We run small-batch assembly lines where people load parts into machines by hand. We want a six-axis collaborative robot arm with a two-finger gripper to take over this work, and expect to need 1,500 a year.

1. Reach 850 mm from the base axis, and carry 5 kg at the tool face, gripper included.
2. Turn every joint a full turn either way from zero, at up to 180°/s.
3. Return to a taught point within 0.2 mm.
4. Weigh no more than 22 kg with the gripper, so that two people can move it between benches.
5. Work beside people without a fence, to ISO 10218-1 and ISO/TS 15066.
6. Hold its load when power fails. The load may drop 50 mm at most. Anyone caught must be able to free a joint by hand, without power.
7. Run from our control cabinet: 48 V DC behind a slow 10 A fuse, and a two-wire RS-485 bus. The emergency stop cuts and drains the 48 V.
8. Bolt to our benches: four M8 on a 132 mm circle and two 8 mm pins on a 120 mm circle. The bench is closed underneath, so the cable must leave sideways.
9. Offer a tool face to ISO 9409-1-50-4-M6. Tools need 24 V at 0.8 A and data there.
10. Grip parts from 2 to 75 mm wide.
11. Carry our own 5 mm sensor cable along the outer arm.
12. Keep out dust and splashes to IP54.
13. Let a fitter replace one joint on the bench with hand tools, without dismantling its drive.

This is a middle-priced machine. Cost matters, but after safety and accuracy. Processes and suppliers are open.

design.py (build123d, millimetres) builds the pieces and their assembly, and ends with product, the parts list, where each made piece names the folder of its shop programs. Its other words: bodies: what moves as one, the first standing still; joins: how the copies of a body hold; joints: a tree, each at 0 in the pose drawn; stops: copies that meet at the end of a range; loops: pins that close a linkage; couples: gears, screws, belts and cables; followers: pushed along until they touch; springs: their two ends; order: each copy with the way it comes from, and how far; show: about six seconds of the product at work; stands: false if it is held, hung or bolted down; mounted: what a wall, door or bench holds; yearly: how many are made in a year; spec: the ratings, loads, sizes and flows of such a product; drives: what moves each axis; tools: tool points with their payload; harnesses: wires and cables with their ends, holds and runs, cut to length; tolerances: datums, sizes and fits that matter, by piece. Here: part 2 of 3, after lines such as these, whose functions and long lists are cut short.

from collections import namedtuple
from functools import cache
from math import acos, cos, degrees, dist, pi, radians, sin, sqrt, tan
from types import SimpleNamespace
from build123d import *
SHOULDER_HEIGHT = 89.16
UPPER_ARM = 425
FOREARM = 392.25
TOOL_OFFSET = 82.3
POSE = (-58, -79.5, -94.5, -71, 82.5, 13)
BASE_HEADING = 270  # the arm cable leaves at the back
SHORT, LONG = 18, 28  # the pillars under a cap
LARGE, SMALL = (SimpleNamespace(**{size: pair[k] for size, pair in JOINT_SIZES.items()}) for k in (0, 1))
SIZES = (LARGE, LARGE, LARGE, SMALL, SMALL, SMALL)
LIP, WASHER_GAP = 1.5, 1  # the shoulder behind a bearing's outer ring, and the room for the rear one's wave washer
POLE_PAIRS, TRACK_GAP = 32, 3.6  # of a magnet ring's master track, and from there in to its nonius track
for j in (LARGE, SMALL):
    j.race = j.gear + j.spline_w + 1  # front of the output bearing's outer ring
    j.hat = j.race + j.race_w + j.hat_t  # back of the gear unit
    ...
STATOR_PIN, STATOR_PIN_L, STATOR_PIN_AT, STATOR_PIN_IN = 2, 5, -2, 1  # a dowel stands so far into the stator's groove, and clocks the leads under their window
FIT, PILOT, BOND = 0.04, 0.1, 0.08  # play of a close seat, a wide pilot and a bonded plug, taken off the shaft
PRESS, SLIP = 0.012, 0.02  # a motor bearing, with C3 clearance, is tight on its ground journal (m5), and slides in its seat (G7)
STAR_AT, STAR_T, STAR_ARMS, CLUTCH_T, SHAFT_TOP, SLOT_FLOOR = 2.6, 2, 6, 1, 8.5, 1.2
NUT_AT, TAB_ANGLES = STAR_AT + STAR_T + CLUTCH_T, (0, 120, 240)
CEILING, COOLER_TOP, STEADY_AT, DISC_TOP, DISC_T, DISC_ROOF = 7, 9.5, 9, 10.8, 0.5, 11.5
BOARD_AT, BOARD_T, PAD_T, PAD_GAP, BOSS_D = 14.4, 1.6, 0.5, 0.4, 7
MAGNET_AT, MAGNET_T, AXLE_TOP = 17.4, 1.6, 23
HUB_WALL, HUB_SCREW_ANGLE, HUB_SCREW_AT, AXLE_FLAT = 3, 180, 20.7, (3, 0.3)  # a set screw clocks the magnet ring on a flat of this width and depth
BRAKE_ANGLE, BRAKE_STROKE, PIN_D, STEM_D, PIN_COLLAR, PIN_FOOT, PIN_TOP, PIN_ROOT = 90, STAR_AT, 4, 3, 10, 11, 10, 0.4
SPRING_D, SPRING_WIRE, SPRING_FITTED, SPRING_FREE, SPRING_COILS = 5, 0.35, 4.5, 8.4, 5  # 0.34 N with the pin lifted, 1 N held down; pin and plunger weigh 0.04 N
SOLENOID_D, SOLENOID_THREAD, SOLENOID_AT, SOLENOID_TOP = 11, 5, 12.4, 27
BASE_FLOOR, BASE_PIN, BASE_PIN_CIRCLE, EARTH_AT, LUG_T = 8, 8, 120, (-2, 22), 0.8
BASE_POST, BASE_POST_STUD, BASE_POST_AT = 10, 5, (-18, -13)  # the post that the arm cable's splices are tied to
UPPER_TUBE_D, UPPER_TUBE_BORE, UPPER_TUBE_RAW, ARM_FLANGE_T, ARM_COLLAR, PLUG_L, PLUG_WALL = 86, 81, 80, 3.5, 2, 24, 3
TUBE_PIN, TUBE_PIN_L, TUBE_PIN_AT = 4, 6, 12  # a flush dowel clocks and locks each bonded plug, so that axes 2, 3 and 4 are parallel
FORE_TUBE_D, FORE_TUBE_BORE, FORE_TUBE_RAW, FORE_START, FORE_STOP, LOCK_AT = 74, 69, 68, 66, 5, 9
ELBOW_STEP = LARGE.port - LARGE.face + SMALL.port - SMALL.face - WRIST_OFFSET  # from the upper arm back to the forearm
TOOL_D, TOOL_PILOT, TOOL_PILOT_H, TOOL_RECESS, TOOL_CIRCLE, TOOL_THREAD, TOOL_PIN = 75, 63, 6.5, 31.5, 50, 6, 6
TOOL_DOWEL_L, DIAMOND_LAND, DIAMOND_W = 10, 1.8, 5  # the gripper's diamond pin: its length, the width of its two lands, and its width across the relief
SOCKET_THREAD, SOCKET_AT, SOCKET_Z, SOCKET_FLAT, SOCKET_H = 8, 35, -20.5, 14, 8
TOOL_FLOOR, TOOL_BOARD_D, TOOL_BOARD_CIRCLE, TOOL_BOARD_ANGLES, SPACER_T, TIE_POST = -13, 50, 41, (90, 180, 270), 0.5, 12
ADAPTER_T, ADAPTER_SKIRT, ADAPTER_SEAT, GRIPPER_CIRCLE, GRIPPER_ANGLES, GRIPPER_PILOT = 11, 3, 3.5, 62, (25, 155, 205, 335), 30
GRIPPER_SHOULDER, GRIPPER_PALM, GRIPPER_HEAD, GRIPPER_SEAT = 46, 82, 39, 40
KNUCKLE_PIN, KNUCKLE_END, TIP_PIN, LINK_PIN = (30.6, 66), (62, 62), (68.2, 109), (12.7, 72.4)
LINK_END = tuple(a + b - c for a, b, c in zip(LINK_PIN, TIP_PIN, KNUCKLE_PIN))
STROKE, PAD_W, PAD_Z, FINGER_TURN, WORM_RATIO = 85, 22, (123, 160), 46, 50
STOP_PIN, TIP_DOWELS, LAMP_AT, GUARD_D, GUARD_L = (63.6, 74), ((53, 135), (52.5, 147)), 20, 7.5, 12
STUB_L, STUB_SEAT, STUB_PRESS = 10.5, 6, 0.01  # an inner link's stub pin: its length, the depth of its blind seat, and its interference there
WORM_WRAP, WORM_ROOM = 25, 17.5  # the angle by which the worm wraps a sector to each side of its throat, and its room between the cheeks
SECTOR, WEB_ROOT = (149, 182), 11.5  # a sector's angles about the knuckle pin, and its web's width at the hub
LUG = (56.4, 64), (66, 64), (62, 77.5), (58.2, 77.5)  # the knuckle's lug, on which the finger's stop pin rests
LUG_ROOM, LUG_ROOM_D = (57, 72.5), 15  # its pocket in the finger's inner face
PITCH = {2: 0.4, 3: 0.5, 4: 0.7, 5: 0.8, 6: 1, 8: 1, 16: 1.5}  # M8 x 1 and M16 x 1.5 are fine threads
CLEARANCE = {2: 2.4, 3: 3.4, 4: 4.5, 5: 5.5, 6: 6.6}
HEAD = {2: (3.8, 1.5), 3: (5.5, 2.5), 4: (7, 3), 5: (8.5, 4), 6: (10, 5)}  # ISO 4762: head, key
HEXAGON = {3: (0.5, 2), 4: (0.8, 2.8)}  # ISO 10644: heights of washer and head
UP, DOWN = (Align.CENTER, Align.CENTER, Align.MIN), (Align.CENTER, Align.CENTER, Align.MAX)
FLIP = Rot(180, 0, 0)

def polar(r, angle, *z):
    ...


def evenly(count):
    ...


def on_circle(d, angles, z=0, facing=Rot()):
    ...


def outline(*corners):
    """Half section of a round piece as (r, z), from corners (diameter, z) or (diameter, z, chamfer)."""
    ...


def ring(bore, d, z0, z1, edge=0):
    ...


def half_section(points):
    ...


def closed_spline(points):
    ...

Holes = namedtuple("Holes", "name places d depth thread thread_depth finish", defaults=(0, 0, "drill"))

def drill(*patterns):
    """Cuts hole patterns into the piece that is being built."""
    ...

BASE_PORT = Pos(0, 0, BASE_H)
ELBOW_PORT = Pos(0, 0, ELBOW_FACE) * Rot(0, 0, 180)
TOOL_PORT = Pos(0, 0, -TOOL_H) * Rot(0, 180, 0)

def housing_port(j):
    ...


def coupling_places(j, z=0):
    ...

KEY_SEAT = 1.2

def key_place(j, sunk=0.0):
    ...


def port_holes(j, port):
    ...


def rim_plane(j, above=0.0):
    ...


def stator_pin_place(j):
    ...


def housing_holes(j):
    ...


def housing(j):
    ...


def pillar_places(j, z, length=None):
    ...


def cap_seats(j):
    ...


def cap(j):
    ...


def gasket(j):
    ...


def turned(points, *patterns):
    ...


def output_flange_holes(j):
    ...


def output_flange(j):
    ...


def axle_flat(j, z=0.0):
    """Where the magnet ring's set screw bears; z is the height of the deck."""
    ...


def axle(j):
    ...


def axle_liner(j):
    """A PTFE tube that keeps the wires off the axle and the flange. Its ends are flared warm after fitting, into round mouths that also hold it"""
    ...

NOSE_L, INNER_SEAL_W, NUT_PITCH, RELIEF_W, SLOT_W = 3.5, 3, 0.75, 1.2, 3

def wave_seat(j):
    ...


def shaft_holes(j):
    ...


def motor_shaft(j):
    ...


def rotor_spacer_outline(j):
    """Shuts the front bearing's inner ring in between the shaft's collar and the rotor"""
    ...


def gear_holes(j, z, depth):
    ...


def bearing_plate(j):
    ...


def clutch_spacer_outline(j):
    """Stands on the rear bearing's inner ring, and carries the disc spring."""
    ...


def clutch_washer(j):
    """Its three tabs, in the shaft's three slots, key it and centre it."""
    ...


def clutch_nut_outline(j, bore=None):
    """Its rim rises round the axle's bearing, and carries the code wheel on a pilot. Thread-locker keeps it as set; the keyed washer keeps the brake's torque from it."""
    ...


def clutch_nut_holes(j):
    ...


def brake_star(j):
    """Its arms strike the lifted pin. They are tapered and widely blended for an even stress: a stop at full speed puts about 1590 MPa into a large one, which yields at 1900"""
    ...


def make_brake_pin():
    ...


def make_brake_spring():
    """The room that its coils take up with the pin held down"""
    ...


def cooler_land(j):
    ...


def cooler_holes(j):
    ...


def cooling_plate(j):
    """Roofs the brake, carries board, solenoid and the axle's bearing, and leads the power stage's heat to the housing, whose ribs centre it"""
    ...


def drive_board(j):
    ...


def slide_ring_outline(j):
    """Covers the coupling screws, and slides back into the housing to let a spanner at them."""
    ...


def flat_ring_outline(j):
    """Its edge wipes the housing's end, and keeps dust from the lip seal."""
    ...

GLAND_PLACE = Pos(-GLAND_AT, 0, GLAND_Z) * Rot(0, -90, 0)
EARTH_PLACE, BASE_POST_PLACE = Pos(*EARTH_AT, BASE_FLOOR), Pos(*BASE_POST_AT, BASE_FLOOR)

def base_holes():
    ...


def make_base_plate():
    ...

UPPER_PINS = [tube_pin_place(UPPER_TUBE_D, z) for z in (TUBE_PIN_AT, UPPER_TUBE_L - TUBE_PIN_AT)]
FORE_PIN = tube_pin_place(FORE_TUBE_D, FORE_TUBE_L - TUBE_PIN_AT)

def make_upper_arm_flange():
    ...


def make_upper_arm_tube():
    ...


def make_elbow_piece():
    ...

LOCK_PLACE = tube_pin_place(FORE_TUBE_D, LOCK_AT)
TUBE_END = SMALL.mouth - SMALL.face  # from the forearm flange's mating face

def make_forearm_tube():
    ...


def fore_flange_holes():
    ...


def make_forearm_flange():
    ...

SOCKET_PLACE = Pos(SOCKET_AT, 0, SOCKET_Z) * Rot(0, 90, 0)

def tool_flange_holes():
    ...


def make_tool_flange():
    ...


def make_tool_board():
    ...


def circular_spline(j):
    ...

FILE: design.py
def flexspline(j):
    """Its teeth aren't drawn, and it is drawn round like the wave generator in it"""
    bore, teeth, flange = j.wave_d + 0.1, j.gear + j.spline_w - 1, j.hat - j.hat_t
    return turned(outline((bore, j.wave), (j.teeth_d, j.wave), (j.teeth_d, teeth), (bore + 0.8, teeth + 1), (bore + 0.8, j.hat - 1.2), (j.race_d + 1, j.hat - 1.2), (j.race_d + 1, flange),
                          (j.gear_d - FIT, flange), (j.gear_d - FIT, j.hat, 0.4), (j.race_d + 1, j.hat), (j.race_d + 1, j.hat - 0.6), (bore, j.hat - 0.6)), gear_holes(j, flange, j.hat_t))


def wave_generator(j):
    z0, z1, balls = j.wave, j.wave + j.wave_w, j.wave_d * 0.87
    with BuildPart() as part:
        revolve(half_section(outline((j.seal_d, z0, 0.3), (j.wave_d, z0, 0.4), (j.wave_d, z1, 0.4), (j.nose_d, z1, 0.4), (j.nose_d, z0 + INNER_SEAL_W), (j.seal_d, z0 + INNER_SEAL_W))), Axis.Z)
        revolve(half_section(ring(balls - j.roller, balls + j.roller, z0, z0 + 1.5)), Axis.Z, mode=Mode.SUBTRACT)
        with Locations(*on_circle(balls, evenly(23), z0 + 0.5)):
            Cylinder(j.roller * 0.45, 1, align=UP)
        places = on_circle(j.wave_circle, evenly(4), z0, FLIP)
        drill(Holes("", places, CLEARANCE[j.wave_thread], j.wave_w), Holes("", places, HEAD[j.wave_thread][0] + 0.3, wave_seat(j) - z0))
    return part.part


def roller_row(j, play):
    middle = j.race + j.race_w / 2
    return (j.race_d + play, middle - j.roller), (j.race_d + play + 2 * j.roller, middle), (j.race_d + play, middle + j.roller)


def spline_threads(j):
    return Holes("", on_circle(j.spline_circle, evenly(j.spline_screws), j.race - 1, FLIP), j.thread, j.race_w - 0.5)


def inner_race(j):
    """The crossed roller bearing's inner ring, with its row of rollers."""
    z0, z1 = j.race - 1, j.race + j.race_w - 0.5
    return turned(outline((j.wave_d + 4, z0), (j.race_d, z0), *roller_row(j, 0), (j.race_d, z1), (j.wave_d + 4, z1)), spline_threads(j))


def outer_race(j):
    z0, z1 = j.race, j.race + j.race_w
    return turned(outline((j.gear_d - FIT, z0, 0.4), (j.race_d + 0.1, z0), *roller_row(j, 0.1), (j.race_d + 0.1, z1), (j.gear_d - FIT, z1)), gear_holes(j, z0, j.race_w))


def lip_seal(j):
    """As sold: its rim is larger than its seat, and its lip smaller than the circular spline."""
    z0, z1, rim, lip = j.seal - j.seal_w, j.seal, j.mouth_d + 0.3, j.spline_d - 0.6
    return turned(outline((rim, z0), (rim, z1, 0.3), (j.mouth_d - 4, z1), (j.mouth_d - 4, z0 + 1.2), (j.spline_d + 5, z0 + 1.2), (j.spline_d + 2, z1),
                          (lip, z1), (lip, z1 - 0.6), (j.spline_d + 3, z0)))


def inner_seal(j):
    """Sits in the wave generator and runs on the axle, with its lip toward the gear's grease. Drawn as sold."""
    z0, z1, rim, lip = j.wave, j.wave + INNER_SEAL_W, j.seal_d + 0.15, j.axle_d - 0.4
    return turned(outline((rim, z0), (rim, z1, 0.2), (j.axle_d + 1, z1), (lip, z0 + 0.8), (lip, z0 + 0.3), (j.axle_d + 0.8, z0 + 0.3), (j.axle_d + 1.8, z1 - 1), (j.seal_d - 1.4, z1 - 1), (j.seal_d - 1.4, z0)))


def stator_slots(j, play):
    depth = (j.stator_d - j.stator_bore) / 2 - 5
    with BuildSketch(Plane.XY.offset(j.stack[0])) as sketch:
        with PolarLocations(j.stator_bore / 2 + 1.5 + depth / 2, j.slots, 180 / j.slots):
            Rectangle(depth - play, 0.6 * pi * j.stator_bore / j.slots - play)
    return sketch.sketch


def stator(j):
    with BuildPart() as part:
        revolve(half_section(ring(j.stator_bore, j.stator_d - FIT, *j.stack, 0.4)), Axis.Z)
        extrude(stator_slots(j, 0), j.stack[1] - j.stack[0], mode=Mode.SUBTRACT)
        with Locations((j.stator_d / 2, 0, j.stack[0])):  # the laminations' clocking groove, behind a tooth and in line with the leads
            Box(2 * (STATOR_PIN_IN + 0.2), STATOR_PIN + PILOT, j.stack[1] - j.stack[0], align=UP, mode=Mode.SUBTRACT)
    return part.part


def winding(j):
    with BuildPart() as part:
        for z in (j.stack[0] - j.end_turn, j.stack[1]):
            revolve(half_section(ring(j.stator_bore + 1, j.stator_d - 4, z, z + j.end_turn, 0.8)), Axis.Z)
        extrude(stator_slots(j, 0.4), j.stack[1] - j.stack[0])
    return part.part


ROTOR_WALL, ROTOR_POCKET = 3.5, 6.5  # the large rotor is a hub and a rim on a web


def rotor(j):
    iron, (z0, z1) = j.stator_bore - 6, j.rotor
    with BuildPart() as part:
        revolve(half_section(ring(j.rotor_bore, iron, z0, z1, 0.2)), Axis.Z)
        for z in (z0, z1 - ROTOR_POCKET) if j is LARGE else ():
            revolve(half_section(ring(j.rotor_bore + 2 * ROTOR_WALL, iron - 2 * ROTOR_WALL, z, z + ROTOR_POCKET)), Axis.Z, mode=Mode.SUBTRACT)
        with BuildSketch(Plane.XY.offset(j.stack[0])):
            Circle(j.stator_bore / 2 - 0.5)
            Circle(j.stator_bore / 2 - 3.5, mode=Mode.SUBTRACT)
            with PolarLocations(j.stator_bore / 2, j.poles):
                Rectangle(5.6, 1, mode=Mode.SUBTRACT)
        extrude(amount=j.stack[1] - j.stack[0])
    return part.part


def ball_row(bore, d, width, play):
    """Where a ball bearing's two rings meet; the row of balls is drawn as a ridge on the inner one"""
    land, ball = bore + 0.32 * (d - bore) + play, (d - bore) / 8
    return (land, 0), (land, width / 2 - ball), (land + 2 * ball, width / 2), (land, width / 2 + ball), (land, width)


def bearing_inner(bore, d, width):
    return turned(outline((bore, width, 0.3), (bore, 0, 0.3), *ball_row(bore, d, width, 0)))


def bearing_outer(bore, d, width):
    return turned(outline((d, width, 0.3), (d, 0, 0.3), *ball_row(bore, d, width, 0.1)))


WASHER_WAVES, WASHER_SQUEEZE = 3, 0.3


def washer_sizes(j):
    return j.rear[1] - 5, j.rear[1] - 0.4


def wave_washer(j):
    """Takes the end play out of both motor bearings. Drawn a few tenths into the rear one's outer ring, which it presses."""
    swing = (WASHER_GAP + WASHER_SQUEEZE - j.washer_t) / 2
    rims = [closed_spline([polar(d / 2, a, swing * (cos(radians(WASHER_WAVES * a)) - 1)) for a in range(0, 360, 10)]).edge() for d in washer_sizes(j)]
    with BuildPart() as part:
        extrude(Face.make_surface_from_curves(*rims), j.washer_t, dir=(0, 0, -1))
    return part.part


def disc_spring(j):
    """Drawn with its rim a few tenths into the washer that it presses."""
    bore, z0, z1 = j.star_bore + 0.2, STAR_AT - CLUTCH_T - j.dish_set, STAR_AT - CLUTCH_T + WASHER_SQUEEZE
    return turned(outline((bore, z0), (j.clutch_d, z1 - j.dish_t), (j.clutch_d, z1), (bore, z0 + j.dish_t)))


def encoder_disc(j):
    return turned(ring(j.steady_hub + 3, j.disc_d, DISC_TOP - DISC_T, DISC_TOP))


def hub_screw_place(j):
    return axle_flat(j) * Pos(0, 0, HUB_WALL)


def magnet_ring(j):
    """Its sleeve passes through the board and stops on the axle's bearing, which sets the gap over the sensor."""
    bore, sleeve, hub, foot, top = j.axle_d, j.axle_d + 1.6, j.axle_d + 2 * HUB_WALL, STEADY_AT + j.steady[2], AXLE_TOP - 0.5
    return turned(outline((bore, foot, 0.3), (sleeve, foot), (sleeve, MAGNET_AT), (j.magnet_d, MAGNET_AT), (j.magnet_d, MAGNET_AT + MAGNET_T), (hub, MAGNET_AT + MAGNET_T), (hub, top, 0.4), (bore, top)),
                  Holes("", [hub_screw_place(j) * Pos(0, 0, 0.5)], 2, HUB_WALL + 0.5))


def thermal_pad(j):
    with BuildPart() as part:
        extrude(cooler_land(j), PAD_T)
    return part.part


PLUNGER_D, PLUNGER_TOP, ROD_D = 4.6, 22, 1.5  # its push rod and its button are brass, so that no steel bridges the working gap
POLE_AT, POLE_GAP, POLE_ANGLE = 14, 0.1, 60  # the solenoid's fixed pole is a hollow cone inside the coil, above the threaded nose
POLE_H = (PLUNGER_D - ROD_D) / 2 / tan(radians(POLE_ANGLE / 2))


def make_solenoid():
    top, guide = PLUNGER_TOP + BRAKE_STROKE + 0.3, PIN_TOP + BRAKE_STROKE + 0.4
    return turned(outline((STEM_D, CEILING, 0.15), (SOLENOID_THREAD, CEILING, 0.3), (SOLENOID_THREAD, SOLENOID_AT), (SOLENOID_D, SOLENOID_AT), (SOLENOID_D, SOLENOID_TOP, 0.5), (STEM_D, SOLENOID_TOP),
                          (STEM_D, top), (PLUNGER_D + 0.1, top), (PLUNGER_D + 0.1, POLE_AT + POLE_H), (ROD_D + 0.1, POLE_AT), (ROD_D + 0.1, guide), (STEM_D, guide)))


def make_plunger():
    """Its button stands out of the solenoid: pushed by hand, it frees the joint."""
    tip = POLE_AT + POLE_GAP
    return turned(outline((0, PIN_TOP), (ROD_D, PIN_TOP), (ROD_D, tip), (PLUNGER_D, tip + POLE_H), (PLUNGER_D, PLUNGER_TOP), (STEM_D - 0.1, PLUNGER_TOP),
                          (STEM_D - 0.1, SOLENOID_TOP + 2, 0.4), (0, SOLENOID_TOP + 2)))


# ---------------------------------------------------------------- standard parts
def shank(d, length):
    return (0, -length), (d, -length, 0.12 * d), (d, 0)


def screw(corners, key, top):
    with BuildPart() as part:
        revolve(half_section(outline(*corners, (0, top))), Axis.Z)
        with BuildSketch(Plane.XY.offset(top)):
            RegularPolygon(key / 2, 6, major_radius=False)
        extrude(amount=-0.6 * key, mode=Mode.SUBTRACT)
    return part.part


@cache
def cap_screw(d, length):
    return screw((*shank(d, length), (HEAD[d][0], 0), (HEAD[d][0], d, 0.1 * d)), HEAD[d][1], d)


@cache
def button_screw(length):
    return screw((*shank(3, length), (5.7, 0), (5.7, 0.25), (5.2, 0.66), (4, 1.25), (2.6, 1.65)), 2, 1.65)


def make_set_screw():
    return screw(shank(3, 12), 1.5, 0)


def make_hub_screw():
    return screw(shank(2, HUB_WALL), 0.9, 0)


def make_lock_screw():
    return screw((*shank(3, 8)[:2], (3, -1.86), (6.72, 0)), 2, 0)


def coupling_screw(j):
    """Hexagon screw with a captive washer, which counts in its length."""
    washer, high = HEXAGON[j.thread]
    with BuildPart() as part:
        revolve(half_section(outline(*shank(j.thread, j.coupling_screw - washer), (2 * j.thread, 0), (2 * j.thread, washer), (0, washer))), Axis.Z)
        with BuildSketch(Plane.XY.offset(washer)):
            RegularPolygon(HEAD[j.thread][0] / 2, 6, major_radius=False, rotation=30)
        extrude(amount=high)
    return part.part


def pillar(length, stud=8):
    with BuildPart() as part:
        with BuildSketch():
            RegularPolygon(2.5, 6, major_radius=False, rotation=30)
        extrude(amount=length)
        revolve(half_section(outline(*shank(3, stud), (0, 0))), Axis.Z)
        drill(Holes("", [Pos(0, 0, length)], 3, 8))
    return part.part


def fitting(corners, across_flats, high):
    with BuildPart() as part:
        with BuildSketch():
            RegularPolygon(across_flats / 2, 6, major_radius=False, rotation=30)
            Circle(corners[0][0] / 2 + 0.5, mode=Mode.SUBTRACT)
        extrude(amount=high)
        revolve(half_section(outline(*corners)), Axis.Z)
    return part.part


ARM_CABLE_D, USER_CABLE_D, GRIPPER_CABLE_D = 9, 5, 4.5


def make_gland():
    return fitting(((ARM_CABLE_D, -8), (16, -8), (16, 0), (15.2, 0), (15.2, 5.5), (21.2, 5.5), (21.2, 19), (20.1, 20.1), (15.2, 25), (ARM_CABLE_D, 25)), 19, 3.5)


def make_tool_socket():
    """M8 eight-pin receptacle to IEC 61076-2-104."""
    return fitting(((0, -6), (SOCKET_THREAD, -6, 0.5), (SOCKET_THREAD, SOCKET_H, 0.5), (0, SOCKET_H)), 10, 2.5)


PLUG_KNEE, PLUG_REACH = 14, 20
PLUG_TAIL = Rot(0, 0, -20) * Pos(0, -PLUG_REACH, PLUG_KNEE) * Rot(90, 0, 0)


def make_tool_plug():
    with BuildPart() as part:
        revolve(half_section(outline((0, SOCKET_H), (SOCKET_THREAD, SOCKET_H), (SOCKET_THREAD, 3), (10, 3, 0.4), (10, 9, 0.4), (9, 9), (9, PLUG_KNEE + 4.5, 1), (0, PLUG_KNEE + 4.5))), Axis.Z)
        with Locations(PLUG_TAIL):
            Cone(3.4, 3, PLUG_REACH, align=DOWN)
    return part.part


TIES, TIE_ANGLE, TIE_W, TIE_T, TIE_HEAD = (85, 292), 15, 4.8, 1.3, (5.5, 7, 7.5)  # the ties stand so far along the forearm
TIED_AT = (FORE_TUBE_D + USER_CABLE_D) / 2


def make_cable_tie():
    """Drawn tight round the forearm tube and the user's cable."""
    lean = degrees(acos((FORE_TUBE_D - USER_CABLE_D) / 2 / TIED_AT))
    with BuildPart() as part:
        with BuildSketch():
            for grow, mode in ((TIE_T, Mode.ADD), (0, Mode.SUBTRACT)):
                (x0, y0), (x1, y1) = polar(FORE_TUBE_D / 2 + grow, lean), polar(USER_CABLE_D / 2 + grow, lean)
                with BuildLine():
                    ThreePointArc((x0, y0), (-FORE_TUBE_D / 2 - grow, 0), (x0, -y0))
                    Line((x0, -y0), (TIED_AT + x1, -y1))
                    ThreePointArc((TIED_AT + x1, -y1), (TIED_AT + USER_CABLE_D / 2 + grow, 0), (TIED_AT + x1, y1))
                    Line((TIED_AT + x1, y1), (x0, y0))
                make_face(mode=mode)
        extrude(amount=TIE_W / 2, both=True)
        with Locations((TIED_AT + USER_CABLE_D / 2 + 0.3 + TIE_HEAD[0] / 2, 0)):
            Box(*TIE_HEAD)
    return part.part


def dowel(d, length):
    return turned(outline((0, 0), (d, 0, d / 10), (d, length, d / 10), (0, length)))


def make_tool_dowel():
    """A diamond pin. Its round half is pressed into the gripper's coupling with the lands along the bolt circle, so that it only clocks, and the pilot alone centres"""
    half, head = TOOL_DOWEL_L / 2, TOOL_PIN - SLIP
    x, y = DIAMOND_LAND / 2, sqrt(head ** 2 - DIAMOND_LAND ** 2) / 2
    with BuildPart() as part:
        revolve(half_section(outline((0, -half), (head, -half, 0.6), (head, 0), (TOOL_PIN, 0), (TOOL_PIN, half, 0.6), (0, half))), Axis.Z)
        with BuildSketch():
            with PolarLocations(0, 2):
                Polygon((x, -y), (head, -y), (head, y), (x, y), (DIAMOND_W / 2, 0), align=None)
        extrude(amount=-half, mode=Mode.SUBTRACT)
    return part.part


# ---------------------------------------------------------------- gripper, a bought unit
PIVOT_D, KNUCKLE_W, LINK_W, LINK_GAP, TIP_W, WORM_D = 5, 13, 35, 28, 14, 10


def across(sketch, width, mode=Mode.ADD):
    """Extrudes a sketch in y and z evenly to both sides of the fingers' plane."""
    extrude(Plane.YZ * sketch, width / 2, both=True, mode=mode)


def bars(d, *points):
    with BuildSketch() as sketch:
        for a, b in zip(points, points[1:]):
            SlotCenterPoint((Vector(a) + Vector(b)) / 2, b, d)
    return sketch.sketch


def eyes(d, *points):
    with BuildSketch() as sketch:
        with Locations(*points):
            Circle(d / 2)
    return sketch.sketch


def plate(radius, *points):
    with BuildSketch() as sketch:
        Polygon(*points, align=None)
        fillet(sketch.vertices(), radius)
    return sketch.sketch


def both_sides(*points):
    return [(side * y, z) for y, z in points for side in (1, -1)]


CABLE_OUTLET = Pos(0, TOOL_D / 2 - 2, 4.5) * Rot(-90, 0, 0)
LAMP_PLACE = Pos(2 - TOOL_D / 2, 0, LAMP_AT) * Rot(0, -90, 0)
LAMP_D, DOWEL_D, PALM_PAD = 4, 3, (22, 24, 1.5)
STUB_PLACES = [Pos(side * (LINK_GAP - 1) / 2, *LINK_PIN) * Rot(0, side * 90, 0) for side in (1, -1)]  # one finger's two seats, on the outer faces of the body's cheeks


def make_gripper_adapter():
    """The gripper's own coupling, for ISO 9409-1-50-4-M6. Its contact board, which passes 24 V and RS-485 to the gripper's spring pins, isn't drawn"""
    screws = on_circle(TOOL_CIRCLE, evenly(4), ADAPTER_T)
    return turned(outline((0, 0), (TOOL_PILOT, 0), (TOOL_PILOT, -ADAPTER_SKIRT, 0.5), (TOOL_D, -ADAPTER_SKIRT, 0.5), (TOOL_D, ADAPTER_T, 0.4), (GRIPPER_PILOT, ADAPTER_T, 0.5),
                          (GRIPPER_PILOT, ADAPTER_T - 3.5), (0, ADAPTER_T - 3.5)),
                  Holes("", screws, CLEARANCE[TOOL_THREAD], ADAPTER_T), Holes("", screws, 11, ADAPTER_T - ADAPTER_SEAT), Holes("", on_circle(TOOL_CIRCLE, [0], 0, FLIP), TOOL_PIN, 6.5),
                  adapter_threads(), Holes("", [Rot(0, 0, 180) * CABLE_OUTLET * Pos(0, 0, 3)], GUARD_D, 3))


def adapter_threads():
    return Holes("", on_circle(GRIPPER_CIRCLE, GRIPPER_ANGLES, ADAPTER_T), 5, 8)


def make_cable_guard():
    """The close-wound root of the spiral that guards the cable where it leaves the coupling; its turns are drawn as rings"""
    turns = [(GUARD_D - 0.8 * (z % 2), z) for z in range(4, GUARD_L + 1)]
    return turned(outline((0, 0), (GUARD_D, 0), *turns, (0, GUARD_L)))


def make_gripper_lamp():
    return turned(outline((0, 0), (LAMP_D, 0), (LAMP_D, 2.6, 0.7), (0, 2.6)))


def make_palm_pad():
    with BuildPart() as part:
        with BuildSketch(Plane.XY.offset(GRIPPER_PALM)):
            RectangleRounded(*PALM_PAD[:2], 2)
        extrude(amount=PALM_PAD[2], taper=20)
    return part.part


def make_gripper_body():
    wide, low, slot = KNUCKLE_PIN[0] + 7, GRIPPER_SHOULDER - 12, GRIPPER_PALM - GRIPPER_SHOULDER - 3
    with BuildPart() as part:
        revolve(half_section(outline((0, ADAPTER_T - 3), (GRIPPER_PILOT - FIT, ADAPTER_T - 3, 0.5), (GRIPPER_PILOT - FIT, ADAPTER_T), (TOOL_D, ADAPTER_T, 0.4),
                                     (TOOL_D - 1, GRIPPER_SHOULDER, 1), (0, GRIPPER_SHOULDER))), Axis.Z)
        across(plate(5, (-30, low), (30, low), (wide, KNUCKLE_PIN[1] - 8), (wide, KNUCKLE_PIN[1] + 5), (20, GRIPPER_PALM), (-20, GRIPPER_PALM), (-wide, KNUCKLE_PIN[1] + 5),
                     (-wide, KNUCKLE_PIN[1] - 8)), LINK_GAP - 1)
        across(plate(4, (-29, low), (29, low), (29, GRIPPER_SHOULDER + 6), (20, LINK_PIN[1] - 9), (-20, LINK_PIN[1] - 9), (-29, GRIPPER_SHOULDER + 6)), GRIPPER_HEAD)
        with Locations((0, 0, GRIPPER_SHOULDER + 1)):
            Box(KNUCKLE_W + 0.2, 2 * wide + 2, slot, align=UP, mode=Mode.SUBTRACT)
            Cylinder(WORM_ROOM / 2, slot, align=UP, mode=Mode.SUBTRACT)
        with Locations((0, 0, ADAPTER_T - 3)):  # the rooms of motor and worm
            Cylinder(12, GRIPPER_SHOULDER - ADAPTER_T - 3, align=UP, mode=Mode.SUBTRACT)
            Cylinder(WORM_D / 2 - 1.95, GRIPPER_SHOULDER, align=UP, mode=Mode.SUBTRACT)
        across(eyes(PIVOT_D, *both_sides(KNUCKLE_PIN)), GRIPPER_HEAD, Mode.SUBTRACT)
        drill(Holes("", [Rot(0, 0, turn) * place for turn in (0, 180) for place in STUB_PLACES], PIVOT_D, STUB_SEAT))
        with Locations(LAMP_PLACE):
            Cylinder(LAMP_D / 2, 3, align=UP, mode=Mode.SUBTRACT)
        screws = on_circle(GRIPPER_CIRCLE, GRIPPER_ANGLES, GRIPPER_SHOULDER)
        drill(Holes("", screws, CLEARANCE[5], GRIPPER_SHOULDER), Holes("", screws, 9, GRIPPER_SHOULDER - GRIPPER_SEAT))
    return part.part


def make_gripper_motor():
    return turned(outline((0, ADAPTER_T), (24, ADAPTER_T, 1), (24, GRIPPER_SHOULDER - 6), (0, GRIPPER_SHOULDER - 6)))


def make_gripper_worm():
    """An hourglass worm, which keeps both sectors in mesh until the fingers are shut"""
    r, end, z0, z1 = WORM_D / 2, GRIPPER_SHOULDER - 5.9, GRIPPER_SHOULDER + 1.1, GRIPPER_PALM - 2.1
    with BuildPart() as part:
        with BuildSketch(Plane.XZ):
            with BuildLine():
                throat = CenterArc(KNUCKLE_PIN, KNUCKLE_PIN[0] - r, 180 - WORM_WRAP, 2 * WORM_WRAP)
                top, foot = throat @ 0, throat @ 1
                Polyline(foot, (r, foot.Y), (r, z0), (r - 2, z0), (r - 2, end), (0, end), (0, z1), (r, z1), (r, top.Y), top)
            make_face()
        revolve(axis=Axis.Z)
    return part.part

def make_knuckle():
    """The worm wheel's sector and its lever, whose lug has a seat for the finger's stop pin."""
    r, (first, last) = KNUCKLE_PIN[0] - WORM_D / 2 - 0.2, SECTOR
    with BuildPart() as part:
        with BuildSketch(mode=Mode.PRIVATE) as sector:
            with BuildLine():
                rim = CenterArc((0, 0), r, first, last - first)
                Polyline(rim @ 1, polar(WEB_ROOT / 2, (first + last) / 2 + 90), polar(WEB_ROOT / 2, (first + last) / 2 - 90), rim @ 0)
            make_face()
        across(Pos(KNUCKLE_PIN) * sector.sketch, 8)
        across(bars(12, KNUCKLE_PIN, KNUCKLE_END), KNUCKLE_W)
        across(plate(1.5, *LUG), KNUCKLE_W)
        across(eyes(PIVOT_D + 0.1, KNUCKLE_PIN), KNUCKLE_W, Mode.SUBTRACT)
        across(eyes(PIVOT_D, KNUCKLE_END), KNUCKLE_W, Mode.SUBTRACT)
        across(eyes(DOWEL_D, STOP_PIN), KNUCKLE_W, Mode.SUBTRACT)
    return part.part


def make_outer_finger():
    with BuildPart() as part:
        across(bars(12, KNUCKLE_END, TIP_PIN), LINK_GAP - 1)
        across(eyes(19, KNUCKLE_END), KNUCKLE_W, Mode.SUBTRACT)
        across(eyes(LUG_ROOM_D, LUG_ROOM), KNUCKLE_W, Mode.SUBTRACT)
        across(eyes(22, TIP_PIN), TIP_W + 0.2, Mode.SUBTRACT)
        across(eyes(PIVOT_D, KNUCKLE_END, TIP_PIN), LINK_GAP, Mode.SUBTRACT)
        across(eyes(DOWEL_D, STOP_PIN), LINK_GAP, Mode.SUBTRACT)
    return part.part


def make_inner_link():
    web = [tuple(a + (b - a) * f for a, b in zip(LINK_PIN, LINK_END)) for f in (0.4, 0.68)]
    with BuildPart() as part:
        across(bars(11, LINK_PIN, LINK_END), LINK_W)
        across(bars(12, LINK_PIN, LINK_END), LINK_GAP - 0.8, Mode.SUBTRACT)
        across(bars(6, *web), LINK_GAP)
        across(eyes(PIVOT_D + 0.1, LINK_PIN, LINK_END), LINK_W, Mode.SUBTRACT)
    return part.part


def make_link_stub_pin():
    """An inner link turns on two hardened stubs, each pressed to the floor of its seat in a cheek; the sector swings between them"""
    d = PIVOT_D + STUB_PRESS
    return turned(outline((0, -STUB_SEAT), (d, -STUB_SEAT, 0.4), (d, STUB_L - STUB_SEAT, 0.4), (0, STUB_L - STUB_SEAT)))


def make_fingertip():
    face = STROKE / 2 + 2
    with BuildPart() as part:
        across(bars(11, TIP_PIN, LINK_END), TIP_W)
        across(plate(1, (face + 1, LINK_END[1]), (face + 17, LINK_END[1] - 2), (face + 12, PAD_Z[0] + 4), (face + 10, PAD_Z[1] - 10), (face + 1, PAD_Z[1] - 3)), TIP_W)
        across(plate(1.5, (face, PAD_Z[0]), (face + 6, PAD_Z[0]), (face + 6, PAD_Z[1]), (face, PAD_Z[1])), PAD_W)
        across(eyes(PIVOT_D + 0.1, TIP_PIN), TIP_W, Mode.SUBTRACT)
        across(eyes(PIVOT_D, LINK_END), TIP_W, Mode.SUBTRACT)
        across(eyes(DOWEL_D, *TIP_DOWELS), TIP_W, Mode.SUBTRACT)
    return part.part


def make_finger_pad():
    with BuildPart() as part:
        across(plate(0.5, (STROKE / 2, PAD_Z[0]), (STROKE / 2 + 2, PAD_Z[0]), (STROKE / 2 + 2, PAD_Z[1]), (STROKE / 2, PAD_Z[1])), PAD_W)
    return part.part


def pivot(length, d=PIVOT_D):
    return turned(outline((0, -length / 2), (d, -length / 2, 0.4), (d, length / 2, 0.4), (0, length / 2)))


# ---------------------------------------------------------------- each made piece in its two sizes
def make_large_housing(): return housing(LARGE)
def make_small_housing(): return housing(SMALL)
def make_large_cap(): return cap(LARGE)
def make_small_cap(): return cap(SMALL)
def make_large_gasket(): return gasket(LARGE)
def make_small_gasket(): return gasket(SMALL)
def make_large_output_flange(): return output_flange(LARGE)
def make_small_output_flange(): return output_flange(SMALL)
def make_large_axle(): return axle(LARGE)
def make_small_axle(): return axle(SMALL)
def make_large_axle_liner(): return axle_liner(LARGE)
def make_small_axle_liner(): return axle_liner(SMALL)
def make_large_motor_shaft(): return motor_shaft(LARGE)
def make_small_motor_shaft(): return motor_shaft(SMALL)
def make_large_rotor_spacer(): return turned(rotor_spacer_outline(LARGE))
def make_small_rotor_spacer(): return turned(rotor_spacer_outline(SMALL))
def make_large_bearing_plate(): return bearing_plate(LARGE)
def make_small_bearing_plate(): return bearing_plate(SMALL)
def make_large_brake_star(): return brake_star(LARGE)
def make_small_brake_star(): return brake_star(SMALL)
def make_large_clutch_spacer(): return turned(clutch_spacer_outline(LARGE))
def make_small_clutch_spacer(): return turned(clutch_spacer_outline(SMALL))
def make_large_clutch_washer(): return clutch_washer(LARGE)
def make_small_clutch_washer(): return clutch_washer(SMALL)
def make_large_clutch_nut(): return turned(clutch_nut_outline(LARGE), *clutch_nut_holes(LARGE))
def make_small_clutch_nut(): return turned(clutch_nut_outline(SMALL), *clutch_nut_holes(SMALL))
def make_large_cooling_plate(): return cooling_plate(LARGE)
def make_small_cooling_plate(): return cooling_plate(SMALL)
def make_large_drive_board(): return drive_board(LARGE)
def make_small_drive_board(): return drive_board(SMALL)
def make_large_slide_ring(): return turned(slide_ring_outline(LARGE))
def make_small_slide_ring(): return turned(slide_ring_outline(SMALL))
def make_large_flat_ring(): return turned(flat_ring_outline(LARGE))
def make_small_flat_ring(): return turned(flat_ring_outline(SMALL))


# ---------------------------------------------------------------- where everything stands
def links(angles):
    """The frames of base plate, six housings, elbow piece and tool face at the controller's joint angles."""
    base = Rot(0, 0, BASE_HEADING)
    first = base * Pos(0, 0, SHOULDER_HEIGHT) * Rot(0, 0, angles[0])
    second = first * Pos(LARGE.port - LARGE.face, 0, 0) * Rot(0, 90, 0) * Rot(0, 0, 270 + angles[1])
    third = second * Pos(UPPER_ARM, 0, 0) * Rot(0, 0, 180)
    elbow = third * Pos(0, 0, -ELBOW_STEP) * Rot(0, 0, 180 + angles[2])
    fourth = elbow * Pos(FOREARM, 0, 0) * Rot(0, 180, 0)
    fifth = fourth * Pos(0, 0, SMALL.face - SMALL.port) * Rot(0, 0, 90 - angles[3]) * Rot(0, -90, 0)
    sixth = fifth * Pos(0, 0, SMALL.face - SMALL.port) * Rot(0, 0, 180 - angles[4]) * Rot(0, -90, 0)
    tool = sixth * Pos(0, 0, -TOOL_OFFSET) * FLIP * Rot(0, 0, angles[5] + 180)
    return base, (first, second, third, fourth, fifth, sixth), elbow, tool


BASE, HOUSINGS, ELBOW, TOOL = links(POSE)
PORTS = [h * housing_port(j) for h, j in zip(HOUSINGS, SIZES)]
MATES = (BASE * BASE_PORT, PORTS[0], ELBOW * ELBOW_PORT, PORTS[4], PORTS[5], TOOL * TOOL_PORT)  # what each output flange is screwed to
DECKS = [h * Pos(0, 0, j.deck) for h, j in zip(HOUSINGS, SIZES)]
BRAKES = [deck * Pos(polar(j.brake_at, BRAKE_ANGLE)) for deck, j in zip(DECKS, SIZES)]
LARGE_PORTS, SMALL_PORTS = (*MATES[:3], *PORTS[1:3]), (*MATES[3:], PORTS[3])
UPPER_TUBE, FORE_TUBE = PORTS[1] * Pos(0, 0, ARM_FLANGE_T + ARM_COLLAR), PORTS[3] * Pos(0, 0, TUBE_END)
TUBE_PINS = [*[UPPER_TUBE * p for p in UPPER_PINS], FORE_TUBE * FORE_PIN]
TOOL_BOARD = TOOL * Pos(0, 0, TOOL_FLOOR - SPACER_T) * FLIP
GRIPPER = TOOL * Rot(0, 0, 180)
FINGERS = (GRIPPER, TOOL)
TIE_PLACES = [ELBOW * Plane((x, 0, 0), x_dir=(0, *polar(1, TIE_ANGLE)), z_dir=(1, 0, 0)).location for x in TIES]


def each(j, piece, *places):
    """Copies of a piece in the three joints of one size."""
    return [h * p * piece for h, size in zip(HOUSINGS, SIZES) if size is j for p in places or [Pos()]]


def copies(frames, piece, *places):
    return [frame * p * piece for frame in frames for p in places or [Pos()]]


def pin_at(point):
    return Pos(0, *point) * Rot(0, 90, 0)


if __name__ == "__main__":
    L, S = LARGE, SMALL
    assembly = Compound(children=[
        BASE * make_base_plate(),  # Base plate-1
        BASE * GLAND_PLACE * make_gland(),  # Gland-1
        BASE * EARTH_PLACE * Pos(0, 0, LUG_T) * button_screw(5),  # Earth screw-1
        BASE * BASE_POST_PLACE * pillar(BASE_POST, BASE_POST_STUD),  # Base post-1
        *each(L, make_large_housing()),  # Large housing
        *each(L, stator(L)),  # Large stator
        *each(L, winding(L)),  # Large winding
        *each(L, make_large_motor_shaft()),  # Large motor shaft
        *each(L, make_large_rotor_spacer()),  # Large rotor spacer
        *each(L, rotor(L)),  # Large rotor
        *each(L, bearing_inner(*L.front), Pos(0, 0, L.front_at)),  # Large front inner ring
        *each(L, bearing_outer(*L.front), Pos(0, 0, L.front_at)),  # Large front outer ring
        *each(L, bearing_inner(*L.rear), Pos(0, 0, L.rear_at)),  # Large rear inner ring
        *each(L, bearing_outer(*L.rear), Pos(0, 0, L.rear_at)),  # Large rear outer ring
        *each(L, wave_washer(L), Pos(0, 0, L.deck - LIP)),  # Large wave washer
        *each(L, make_large_bearing_plate()),  # Large bearing plate
        *each(L, wave_generator(L)),  # Large wave generator
        *each(L, flexspline(L)),  # Large flexspline
        *each(L, outer_race(L)),  # Large outer race
        *copies(MATES[:3], inner_race(L), Pos(0, 0, -L.face)),  # Large inner race
        *copies(MATES[:3], circular_spline(L), Pos(0, 0, -L.face)),  # Large circular spline
        *each(L, cap_screw(L.thread, L.gear_screw), *gear_holes(L, L.race, 0).places),  # Large gear screw
        *each(L, cap_screw(L.wave_thread, L.wave_screw), *on_circle(L.wave_circle, evenly(4), wave_seat(L), FLIP)),  # Large wave screw
        *each(L, lip_seal(L)),  # Large lip seal
        *each(L, make_large_axle()),  # Large axle
        *each(L, make_large_axle_liner()),  # Large axle liner
        *copies(MATES[:3], make_large_output_flange()),  # Large output flange
        *copies(MATES[:3], cap_screw(L.thread, L.spline_screw), *output_flange_holes(L)[0].places),  # Large spline screw
        *each(L, inner_seal(L)),  # Large inner seal
        *each(L, make_large_clutch_spacer(), Pos(0, 0, L.deck)),  # Large clutch spacer
        *each(L, disc_spring(L), Pos(0, 0, L.deck)),  # Large disc spring
        *each(L, make_large_clutch_washer(), Pos(0, 0, L.deck + STAR_AT - CLUTCH_T), Pos(0, 0, L.deck + STAR_AT + STAR_T)),  # Large clutch washer
        *each(L, make_large_clutch_nut(), Pos(0, 0, L.deck)),  # Large clutch nut
        *each(L, bearing_inner(*L.steady), Pos(0, 0, L.deck + STEADY_AT)),  # Large axle inner ring
        *each(L, bearing_outer(*L.steady), Pos(0, 0, L.deck + STEADY_AT)),  # Large axle outer ring
        *each(L, make_large_brake_star(), Pos(0, 0, L.deck + STAR_AT)),  # Large brake star
        *each(L, encoder_disc(L), Pos(0, 0, L.deck)),  # Large encoder disc
        *each(L, make_large_cooling_plate(), Pos(0, 0, L.deck)),  # Large cooling plate
        *each(L, button_screw(16), *on_circle(L.post_circle, L.posts, L.deck + COOLER_TOP)),  # Plate screw
        *each(L, thermal_pad(L), Pos(0, 0, L.deck + BOARD_AT - PAD_GAP)),  # Large thermal pad
        *each(L, make_large_drive_board(), Pos(0, 0, L.deck + BOARD_AT)),  # Large drive board
        *each(L, magnet_ring(L), Pos(0, 0, L.deck)),  # Large magnet ring
        *each(L, pillar(SHORT), *pillar_places(L, L.deck + BOARD_AT + BOARD_T, SHORT)),  # Short pillar
        *each(L, make_large_gasket(), rim_plane(L).location),  # Large gasket
        *each(L, make_large_cap()),  # Large cap
        *each(L, button_screw(8), *cap_seats(L)),  # Cap screw
        *each(S, make_small_housing()),  # Small housing
        *each(S, stator(S)),  # Small stator
        *each(S, winding(S)),  # Small winding
        *each(S, make_small_motor_shaft()),  # Small motor shaft
        *each(S, make_small_rotor_spacer()),  # Small rotor spacer
        *each(S, rotor(S)),  # Small rotor
        *each(S, bearing_inner(*S.front), Pos(0, 0, S.front_at)),  # Small front inner ring
        *each(S, bearing_outer(*S.front), Pos(0, 0, S.front_at)),  # Small front outer ring
        *each(S, bearing_inner(*S.rear), Pos(0, 0, S.rear_at)),  # Small rear inner ring
        *each(S, bearing_outer(*S.rear), Pos(0, 0, S.rear_at)),  # Small rear outer ring
        *each(S, wave_washer(S), Pos(0, 0, S.deck - LIP)),  # Small wave washer
        *each(S, make_small_bearing_plate()),  # Small bearing plate
        *each(S, wave_generator(S)),  # Small wave generator
        *each(S, flexspline(S)),  # Small flexspline
        *each(S, outer_race(S)),  # Small outer race
        *copies(MATES[3:], inner_race(S), Pos(0, 0, -S.face)),  # Small inner race
        *copies(MATES[3:], circular_spline(S), Pos(0, 0, -S.face)),  # Small circular spline
        *each(S, cap_screw(S.thread, S.gear_screw), *gear_holes(S, S.race, 0).places),  # Small gear screw
        *each(S, cap_screw(S.wave_thread, S.wave_screw), *on_circle(S.wave_circle, evenly(4), wave_seat(S), FLIP)),  # Small wave screw
        *each(S, lip_seal(S)),  # Small lip seal
        *each(S, make_small_axle()),  # Small axle
        *each(S, make_small_axle_liner()),  # Small axle liner
        *copies(MATES[3:], make_small_output_flange()),  # Small output flange
        *copies(MATES[3:], cap_screw(S.thread, S.spline_screw), *output_flange_holes(S)[0].places),  # Small spline screw
        *each(S, inner_seal(S)),  # Small inner seal
        *each(S, make_small_clutch_spacer(), Pos(0, 0, S.deck)),  # Small clutch spacer
        *each(S, disc_spring(S), Pos(0, 0, S.deck)),  # Small disc spring
        *each(S, make_small_clutch_washer(), Pos(0, 0, S.deck + STAR_AT - CLUTCH_T), Pos(0, 0, S.deck + STAR_AT + STAR_T)),  # Small clutch washer
        *each(S, make_small_clutch_nut(), Pos(0, 0, S.deck)),  # Small clutch nut
        *each(S, bearing_inner(*S.steady), Pos(0, 0, S.deck + STEADY_AT)),  # Small axle inner ring
        *each(S, bearing_outer(*S.steady), Pos(0, 0, S.deck + STEADY_AT)),  # Small axle outer ring
        *each(S, make_small_brake_star(), Pos(0, 0, S.deck + STAR_AT)),  # Small brake star
        *each(S, encoder_disc(S), Pos(0, 0, S.deck)),  # Small encoder disc
        *each(S, make_small_cooling_plate(), Pos(0, 0, S.deck)),  # Small cooling plate
        *each(S, button_screw(16), *on_circle(S.post_circle, S.posts, S.deck + COOLER_TOP)),  # Plate screw
        *each(S, thermal_pad(S), Pos(0, 0, S.deck + BOARD_AT - PAD_GAP)),  # Small thermal pad
        *each(S, make_small_drive_board(), Pos(0, 0, S.deck + BOARD_AT)),  # Small drive board
        *each(S, magnet_ring(S), Pos(0, 0, S.deck)),  # Small magnet ring
        *each(S, pillar(SHORT), *pillar_places(S, S.deck + BOARD_AT + BOARD_T, SHORT)),  # Short pillar
        *each(S, make_small_gasket(), rim_plane(S).location),  # Small gasket
        *each(S, make_small_cap()),  # Small cap
        *each(S, button_screw(8), *cap_seats(S)),  # Cap screw
        *each(L, pillar(LONG), *pillar_places(L, L.deck + BOARD_AT + BOARD_T, LONG)),  # Long pillar
        *copies([deck * hub_screw_place(j) for deck, j in zip(DECKS, SIZES)], make_hub_screw()),  # Hub screw
        *copies([h * stator_pin_place(j) for h, j in zip(HOUSINGS, SIZES)], dowel(STATOR_PIN, STATOR_PIN_L), Pos(0, 0, -STATOR_PIN_L)),  # Stator pin
        *copies(BRAKES, make_brake_pin()),  # Brake pin
        *copies(BRAKES, make_brake_spring(), Pos(0, 0, -SPRING_FITTED)),  # Brake spring
        *copies(BRAKES, make_solenoid()),  # Solenoid
        *copies(BRAKES, make_plunger()),  # Plunger
        *copies(MATES[:3], coupling_screw(L), *coupling_places(L, L.flange_t)),  # Large coupling screw
        *copies(SMALL_PORTS, coupling_screw(S), *coupling_places(S, S.flange_t)),  # Small coupling screw
        *copies(MATES[:3], make_large_slide_ring(), Pos(0, 0, -L.face)),  # Large slide ring
        *copies(SMALL_PORTS, make_small_slide_ring(), Pos(0, 0, -S.face)),  # Small slide ring
        *copies(MATES[:3], make_large_flat_ring(), Pos(0, 0, -L.face)),  # Large flat ring
        *copies(SMALL_PORTS, make_small_flat_ring(), Pos(0, 0, -S.face)),  # Small flat ring
        *copies(LARGE_PORTS, button_screw(16), key_place(L, KEY_SEAT)),  # Large alignment screw
        *copies(SMALL_PORTS, make_set_screw(), key_place(S, 0.1)),  # Small alignment screw
        *copies(PORTS[1:3], make_upper_arm_flange()),  # Upper arm flange
        *copies(PORTS[1:3], cap_screw(L.thread, L.coupling_screw), *coupling_places(L, ARM_FLANGE_T)),  # Upper arm screw
        UPPER_TUBE * make_upper_arm_tube(),  # Upper arm tube-1
        ELBOW * make_elbow_piece(),  # Elbow piece-1
        FORE_TUBE * make_forearm_tube(),  # Forearm tube-1
        PORTS[3] * make_forearm_flange(),  # Forearm flange-1
        FORE_TUBE * LOCK_PLACE * make_lock_screw(),  # Lock screw-1
        *copies(TUBE_PINS, dowel(TUBE_PIN, TUBE_PIN_L), Pos(0, 0, -TUBE_PIN_L)),  # Tube pin
        *copies(TIE_PLACES, make_cable_tie()),  # Cable tie
        TOOL * make_tool_flange(),  # Tool flange-1
        TOOL * SOCKET_PLACE * make_tool_socket(),  # Tool socket-1
        TOOL * SOCKET_PLACE * make_tool_plug(),  # Tool plug-1
        TOOL_BOARD * make_tool_board(),  # Tool board-1
        *copies([TOOL_BOARD], turned(ring(3.2, 7, 0, SPACER_T)), *on_circle(TOOL_BOARD_CIRCLE, TOOL_BOARD_ANGLES, -SPACER_T)),  # Board washer
        *copies([TOOL_BOARD], button_screw(8), *on_circle(TOOL_BOARD_CIRCLE, TOOL_BOARD_ANGLES[:2], BOARD_T)),  # Board screw
        TOOL_BOARD * Rot(0, 0, TOOL_BOARD_ANGLES[2]) * Pos(TOOL_BOARD_CIRCLE / 2, 0, BOARD_T) * pillar(TIE_POST),  # Tie post-1
        TOOL * Pos(TOOL_CIRCLE / 2, 0, 0) * make_tool_dowel(),  # Tool dowel-1
        TOOL * make_gripper_adapter(),  # Gripper adapter-1
        *copies([TOOL], cap_screw(TOOL_THREAD, 10), *on_circle(TOOL_CIRCLE, evenly(4), ADAPTER_SEAT)),  # Adapter screw
        *copies([TOOL], cap_screw(5, 35), *on_circle(GRIPPER_CIRCLE, GRIPPER_ANGLES, GRIPPER_SEAT)),  # Gripper screw
        GRIPPER * make_gripper_body(),  # Gripper body-1
        GRIPPER * make_gripper_motor(),  # Gripper motor-1
        GRIPPER * make_gripper_worm(),  # Gripper worm-1
        GRIPPER * make_palm_pad(),  # Palm pad-1
        GRIPPER * LAMP_PLACE * make_gripper_lamp(),  # Gripper lamp-1
        GRIPPER * CABLE_OUTLET * make_cable_guard(),  # Cable guard-1
        *copies(FINGERS, make_knuckle()),  # Knuckle
        *copies(FINGERS, make_outer_finger()),  # Outer finger
        *copies(FINGERS, make_inner_link()),  # Inner link
        *copies(FINGERS, make_fingertip()),  # Fingertip
        *copies(FINGERS, make_finger_pad()),  # Finger pad
        *copies(FINGERS, pivot(LINK_GAP), *map(pin_at, (KNUCKLE_PIN, KNUCKLE_END, TIP_PIN))),  # Finger pin
        *copies(FINGERS, pivot(LINK_W + 1), pin_at(LINK_END)),  # Link pin
        *copies(FINGERS, make_link_stub_pin(), *STUB_PLACES),  # Link stub pin
        *copies(FINGERS, pivot(LINK_GAP, DOWEL_D), pin_at(STOP_PIN)),  # Finger stop pin
        *copies(FINGERS, pivot(TIP_W + 0.6, DOWEL_D), *map(pin_at, TIP_DOWELS)),  # Fingertip dowel
    ])


# ---------------------------------------------------------------- the product
def at(frame, *point):
    return [round(v, 4) for v in (frame * Pos(*point)).position]


def way(frame, *direction):
    return [round(v, 7) for v in (frame * Pos(*direction or (0, 0, 1))).position - frame.position]


def back(frame):
    return way(frame, 0, 0, -1)


def batch(piece, k, count=1):
    """The k-th set of copies of a piece."""
    return [f"{piece}-{k * count + n + 1}" for n in range(count)]


def own(k, *pieces, count=1):
    """Joint k's copies of pieces that come in two sizes."""
    return [name for piece in pieces for name in batch(f"{SIZES[k].name} {piece}", k % 3, count)]


def made(name, material, finish, *patterns, **more):
    threads = [thread(h.thread, at(p), at(p, 0, 0, -h.thread_depth)) for h in patterns if h.thread for p in h.places]
    return {name: {"folder": name.lower().replace(" ", "_"), "material": material, "finish": finish, **more} | ({"threads": threads} if threads else {})}


def bought(name, what, finish, grams, material="steel", **more):
    return {name: {"bought": what, "finish": finish, "material": material, "grams": grams, **more}}


def thread(d, start, end, male=False, pitch=None):
    return {"male": male, "d": d, "pitch": pitch or PITCH[d], "from": start, "to": end}


def hinge(name, on, moves, point, axis, **more):
    return {"name": name, "type": "hinge", "on": on, "moves": moves, "at": point, "axis": axis, **more}


def put(names, direction, travel):
    return {"put": names, "from": direction, "travel": travel}


# The castings are used as cast (90 MPa): peak torque puts about 5 MPa into their walls, and their shortest thread strips at 3.5 kN
ALUMINIUM, CASTING, BRIGHT, GREY, BLUE, BLACK = "aluminium 6061-T6", "aluminium A356", "anodised aluminium", "#5a5652 paint", "#90bac8 plastic", "#141414 paint"
AXLE_STEEL, STAR_STEEL, PIN_STEEL = "alloy steel 42CrMo4", "maraging steel 18Ni300", "case-hardening steel 16MnCr5"
GRIPPER_UNIT = "Robotiq 2F-85 two-finger servo gripper 24 V, 1 A peak, RS-485, with its motor and worm gearbox"
COUPLING_UNIT = "Robotiq gripper coupling for ISO 9409-1-50-4-M6, with its contacts and cable"
# The brake's coil is over-excited: 48 V for 0.1 s to push the pin down, then pulses of 30 % to hold it. At 85 C it gives 1.2 and 3.1 N, against 0.38 and 1.06 N
SOLENOID_OHMS = 150
SOLENOID_UNIT = f"tubular push solenoid 11 mm 48 V, {SOLENOID_OHMS} ohm, leads at its end: 1.5 N at 3 mm on 15 W for a tenth of the time, 3.5 N holding on 1.4 W"
CATALOGUE = {  # what is bought for each joint size, with grams
    "Large": dict(gear="strain wave gear unit SHG-25-100-2SO with crossed roller bearing", gear_grams=(185, 135, 345, 375, 235),
                  motor="frameless servo motor 90 x 17, 48 V 450 W, 1.43 N m rated, 2.6 N m peak", motor_grams=(290, 145, 205),
                  front="ball bearing 6806-2RS C3 30x42x7", rear="ball bearing 6805-2RS C3 25x37x7", axle="ball bearing 6703-2RS 17x23x4", screw=2.2, seal=14, inner_seal=1.6, disc=1, magnet=9, washer=1, dish=2.5),
    "Small": dict(gear="strain wave gear unit SHG-14-100-2SO with crossed roller bearing", gear_grams=(42, 49, 118, 102, 50),
                  motor="frameless servo motor 50 x 10, 48 V 85 W, 0.27 N m rated, 0.6 N m peak", motor_grams=(72, 38, 31),
                  front="ball bearing 6804-2RS C3 20x32x7", rear="ball bearing 6803-2RS C3 17x26x5", axle="ball bearing 6701-2RS 12x18x4", screw=0.9, seal=5, inner_seal=0.6, disc=0.5, magnet=7, washer=0.4, dish=0.7),
}
GEAR_PARTS = ("wave generator", "flexspline", "outer race", "inner race", "circular spline")


def joint_pieces(j):
    n, c = j.name + " ", CATALOGUE[j.name]
    hub_thread = thread(2, at(hub_screw_place(j)), at(axle_flat(j), 0, 0, AXLE_FLAT[1]))
    pieces = (made(n + "housing", CASTING, GREY, *housing_holes(j)) | made(n + "cap", "PP", BLUE) | made(n + "gasket", "foam", "black rubber")
              | made(n + "output flange", ALUMINIUM, BRIGHT) | made(n + "axle", AXLE_STEEL, "steel") | made(n + "motor shaft", "steel C45", "blackened steel", *shaft_holes(j))
              | made(n + "bearing plate", ALUMINIUM, "aluminium") | made(n + "rotor spacer", ALUMINIUM, "aluminium") | made(n + "brake star", STAR_STEEL, "blackened steel")
              | made(n + "cooling plate", ALUMINIUM, "aluminium", *cooler_holes(j)) | made(n + "drive board", "FR4", "green")
              | made(n + "clutch spacer", AXLE_STEEL, "steel") | made(n + "clutch washer", "phosphor bronze", "bronze") | made(n + "clutch nut", ALUMINIUM, "aluminium")
              | made(n + "axle liner", "PTFE", "white plastic", set=True) | made(n + "slide ring", "PTFE", "grey plastic") | made(n + "flat ring", "rubber NBR", "black rubber")
              | bought(n + "stator", c["motor"], "steel", c["motor_grams"][0]) | bought(n + "winding", c["motor"], "copper", c["motor_grams"][1], "copper")
              | bought(n + "rotor", c["motor"], "nickel", c["motor_grams"][2])
              | bought(n + "lip seal", f"radial shaft seal {j.spline_d}x{j.mouth_d}x{j.seal_w} NBR, made to order", "black rubber", c["seal"], "rubber NBR")
              | bought(n + "inner seal", f"radial shaft seal G {j.axle_d}x{j.seal_d}x{INNER_SEAL_W} NBR", "black rubber", c["inner_seal"], "rubber NBR")
              | bought(n + "encoder disc", f"reflective incremental code wheel {j.disc_d} mm", "chrome", c["disc"], "aluminium")
              | bought(n + "magnet ring", f"absolute encoder nonius magnet ring {j.magnet_d} mm on its hub, {POLE_PAIRS} pole pairs of {j.pole_w} mm", "blackened steel", c["magnet"], threads=[hub_thread])
              | bought(n + "disc spring", f"disc spring washer {j.clutch_d} x {j.star_bore + 0.2} x {j.dish_t}, {j.dish_free} high", "blackened steel", c["dish"], "spring steel", flexible=True)
              | bought(n + "wave washer", "wave spring washer {} x {} x {} for ball bearings, {} waves, {} high".format(*washer_sizes(j), j.washer_t, WASHER_WAVES, j.washer_free),
                       "blackened steel", c["washer"], "spring steel", flexible=True)
              | bought(n + "thermal pad", f"thermal gap pad {j.land[0]} x {j.land[1]}, self-adhesive", "grey rubber", 0.4, "silicone")
              | bought(n + "coupling screw", f"hexagon screw with captive washer M{j.thread}x{j.coupling_screw} ISO 10644", "zinc steel", c["screw"],
                       threads=[thread(j.thread, [0, 0, 0], [0, 0, HEXAGON[j.thread][0] - j.coupling_screw], True)]))
    for part, grams in zip(GEAR_PARTS, c["gear_grams"]):
        pieces |= bought(n + part, c["gear"], "steel", grams)
    pieces[n + "inner race"]["threads"] = [thread(j.thread, at(p), at(p, 0, 0, -spline_threads(j).depth)) for p in spline_threads(j).places]
    pieces[n + "motor shaft"]["threads"] += [thread(j.nut_thread, [0, 0, j.deck + SHAFT_TOP], [0, 0, j.deck + NUT_AT], True, NUT_PITCH)]
    pieces[n + "clutch nut"]["threads"] = [thread(j.nut_thread, [0, 0, NUT_AT], [0, 0, SHAFT_TOP], pitch=NUT_PITCH)]
    standard = {"gear screw": f"ISO4762 M{j.thread}x{j.gear_screw}", "spline screw": f"ISO4762 M{j.thread}x{j.spline_screw}",
                "wave screw": f"ISO4762 M{j.wave_thread}x{j.wave_screw}"}
    rings = {f"{n}{end} {side} ring": {"bought": c[end], "material": "steel", "finish": "steel"} for end in ("front", "rear", "axle") for side in ("inner", "outer")}
    return pieces | rings | {n + name: {"bought": what} for name, what in standard.items()}

def all_pieces():
    pieces = (joint_pieces(LARGE) | joint_pieces(SMALL) | made("Base plate", ALUMINIUM, BRIGHT, *base_holes())
              | made("Upper arm flange", ALUMINIUM, BRIGHT) | made("Upper arm tube", ALUMINIUM, BRIGHT) | made("Elbow piece", CASTING, GREY, *port_holes(LARGE, ELBOW_PORT))
              | made("Forearm tube", ALUMINIUM, BRIGHT) | made("Forearm flange", ALUMINIUM, BRIGHT, *fore_flange_holes()) | made("Tool flange", ALUMINIUM, BRIGHT, *tool_flange_holes())
              | made("Tool board", "FR4", "green") | bought("Cable guard", COUPLING_UNIT, "stainless steel", 2)
              | bought("Gripper adapter", COUPLING_UNIT, BLACK, 110, "aluminium", threads=[thread(5, at(p), at(p, 0, 0, -adapter_threads().depth)) for p in adapter_threads().places])
              | made("Brake pin", PIN_STEEL, "blackened steel") | made("Brake spring", "stainless steel 304", "stainless steel")
              | bought("Solenoid", SOLENOID_UNIT, "zinc steel", 8, threads=[thread(SOLENOID_THREAD, [0, 0, SOLENOID_AT], [0, 0, CEILING], True)]) | bought("Plunger", SOLENOID_UNIT, "steel", 1.3)
              | bought("Tool dowel", f"diamond locating pin {TOOL_PIN} x {TOOL_DOWEL_L}, hardened, shank m6, head f7", "steel", 1.8)
              | bought("Cable tie", "cable tie 4.8 x 300", "white plastic", 1.6, "PA6")
              | bought("Tool socket", "M8 8-pin receptacle 30 V 1.5 A with leads", "nickel", 6, "brass",
                       threads=[thread(SOCKET_THREAD, [0, 0, 0], [0, 0, -6], True), thread(SOCKET_THREAD, [0, 0, 2.5], [0, 0, SOCKET_H], True)])
              | bought("Tool plug", "M8 8-pin angled plug 30 V 1.5 A", "black plastic", 4, "TPU", threads=[thread(SOCKET_THREAD, [0, 0, 3], [0, 0, SOCKET_H])]))
    for name, length, stud in (("Short pillar", SHORT, 8), ("Long pillar", LONG, 8), ("Tie post", TIE_POST, 8), ("Base post", BASE_POST, BASE_POST_STUD)):
        pieces |= bought(name, f"hexagon spacer M3 x {length}, male and female", "nickel", length * 0.17, "brass",
                         threads=[thread(3, [0, 0, 0], [0, 0, -stud], True), thread(3, [0, 0, length], [0, 0, length - 8])])
    for name, finish, grams, material in (("Gripper body", BLACK, 400, "aluminium"), ("Gripper motor", "steel", 75, "steel"), ("Gripper worm", "steel", 20, "steel"),
                                          ("Knuckle", BLACK, 25, "aluminium"), ("Outer finger", BLACK, 35, "aluminium"), ("Inner link", BLACK, 23, "aluminium"),
                                          ("Fingertip", BLACK, 30, "aluminium"), ("Finger pad", "#b9b4a4 rubber", 2, "silicone"), ("Finger pin", "steel", 4, "steel"), ("Link pin", "steel", 5, "steel"),
                                          ("Finger stop pin", "steel", 1.5, "steel"), ("Fingertip dowel", "steel", 0.8, "steel"), ("Palm pad", "#3a3632 paint", 2, "aluminium"),
                                          ("Link stub pin", "steel", 1.6, "steel"), ("Gripper lamp", "#6f8cff plastic", 0.1, "PC")):
        pieces |= bought(name, GRIPPER_UNIT, finish, grams, material)
    # Every screw but the caps' and the earth's goes in with medium thread-locker, which also seals the alignment screws and the tool socket
    standard = {"Gland": "GLAND M16", "Earth screw": "ISO7380 M3x5", "Hub screw": "ISO4026 M2x3", "Plate screw": "ISO7380 M3x16", "Cap screw": "ISO7380 M3x8", "Large alignment screw": "ISO7380 M3x16",
                "Small alignment screw": "ISO4026 M3x12", "Upper arm screw": "ISO4762 M4x12", "Lock screw": "ISO10642 M3x8", "Board washer": "NYLON M3",
                "Board screw": "ISO7380 M3x8", "Tube pin": f"ISO2338 {TUBE_PIN}x{TUBE_PIN_L}", "Adapter screw": "ISO4762 M6x10", "Gripper screw": "ISO4762 M5x35",
                "Stator pin": f"ISO2338 {STATOR_PIN}x{STATOR_PIN_L}"}
    return pieces | {name: {"bought": what} | ({"finish": "zinc steel"} if name.endswith("screw") else {}) for name, what in standard.items()}
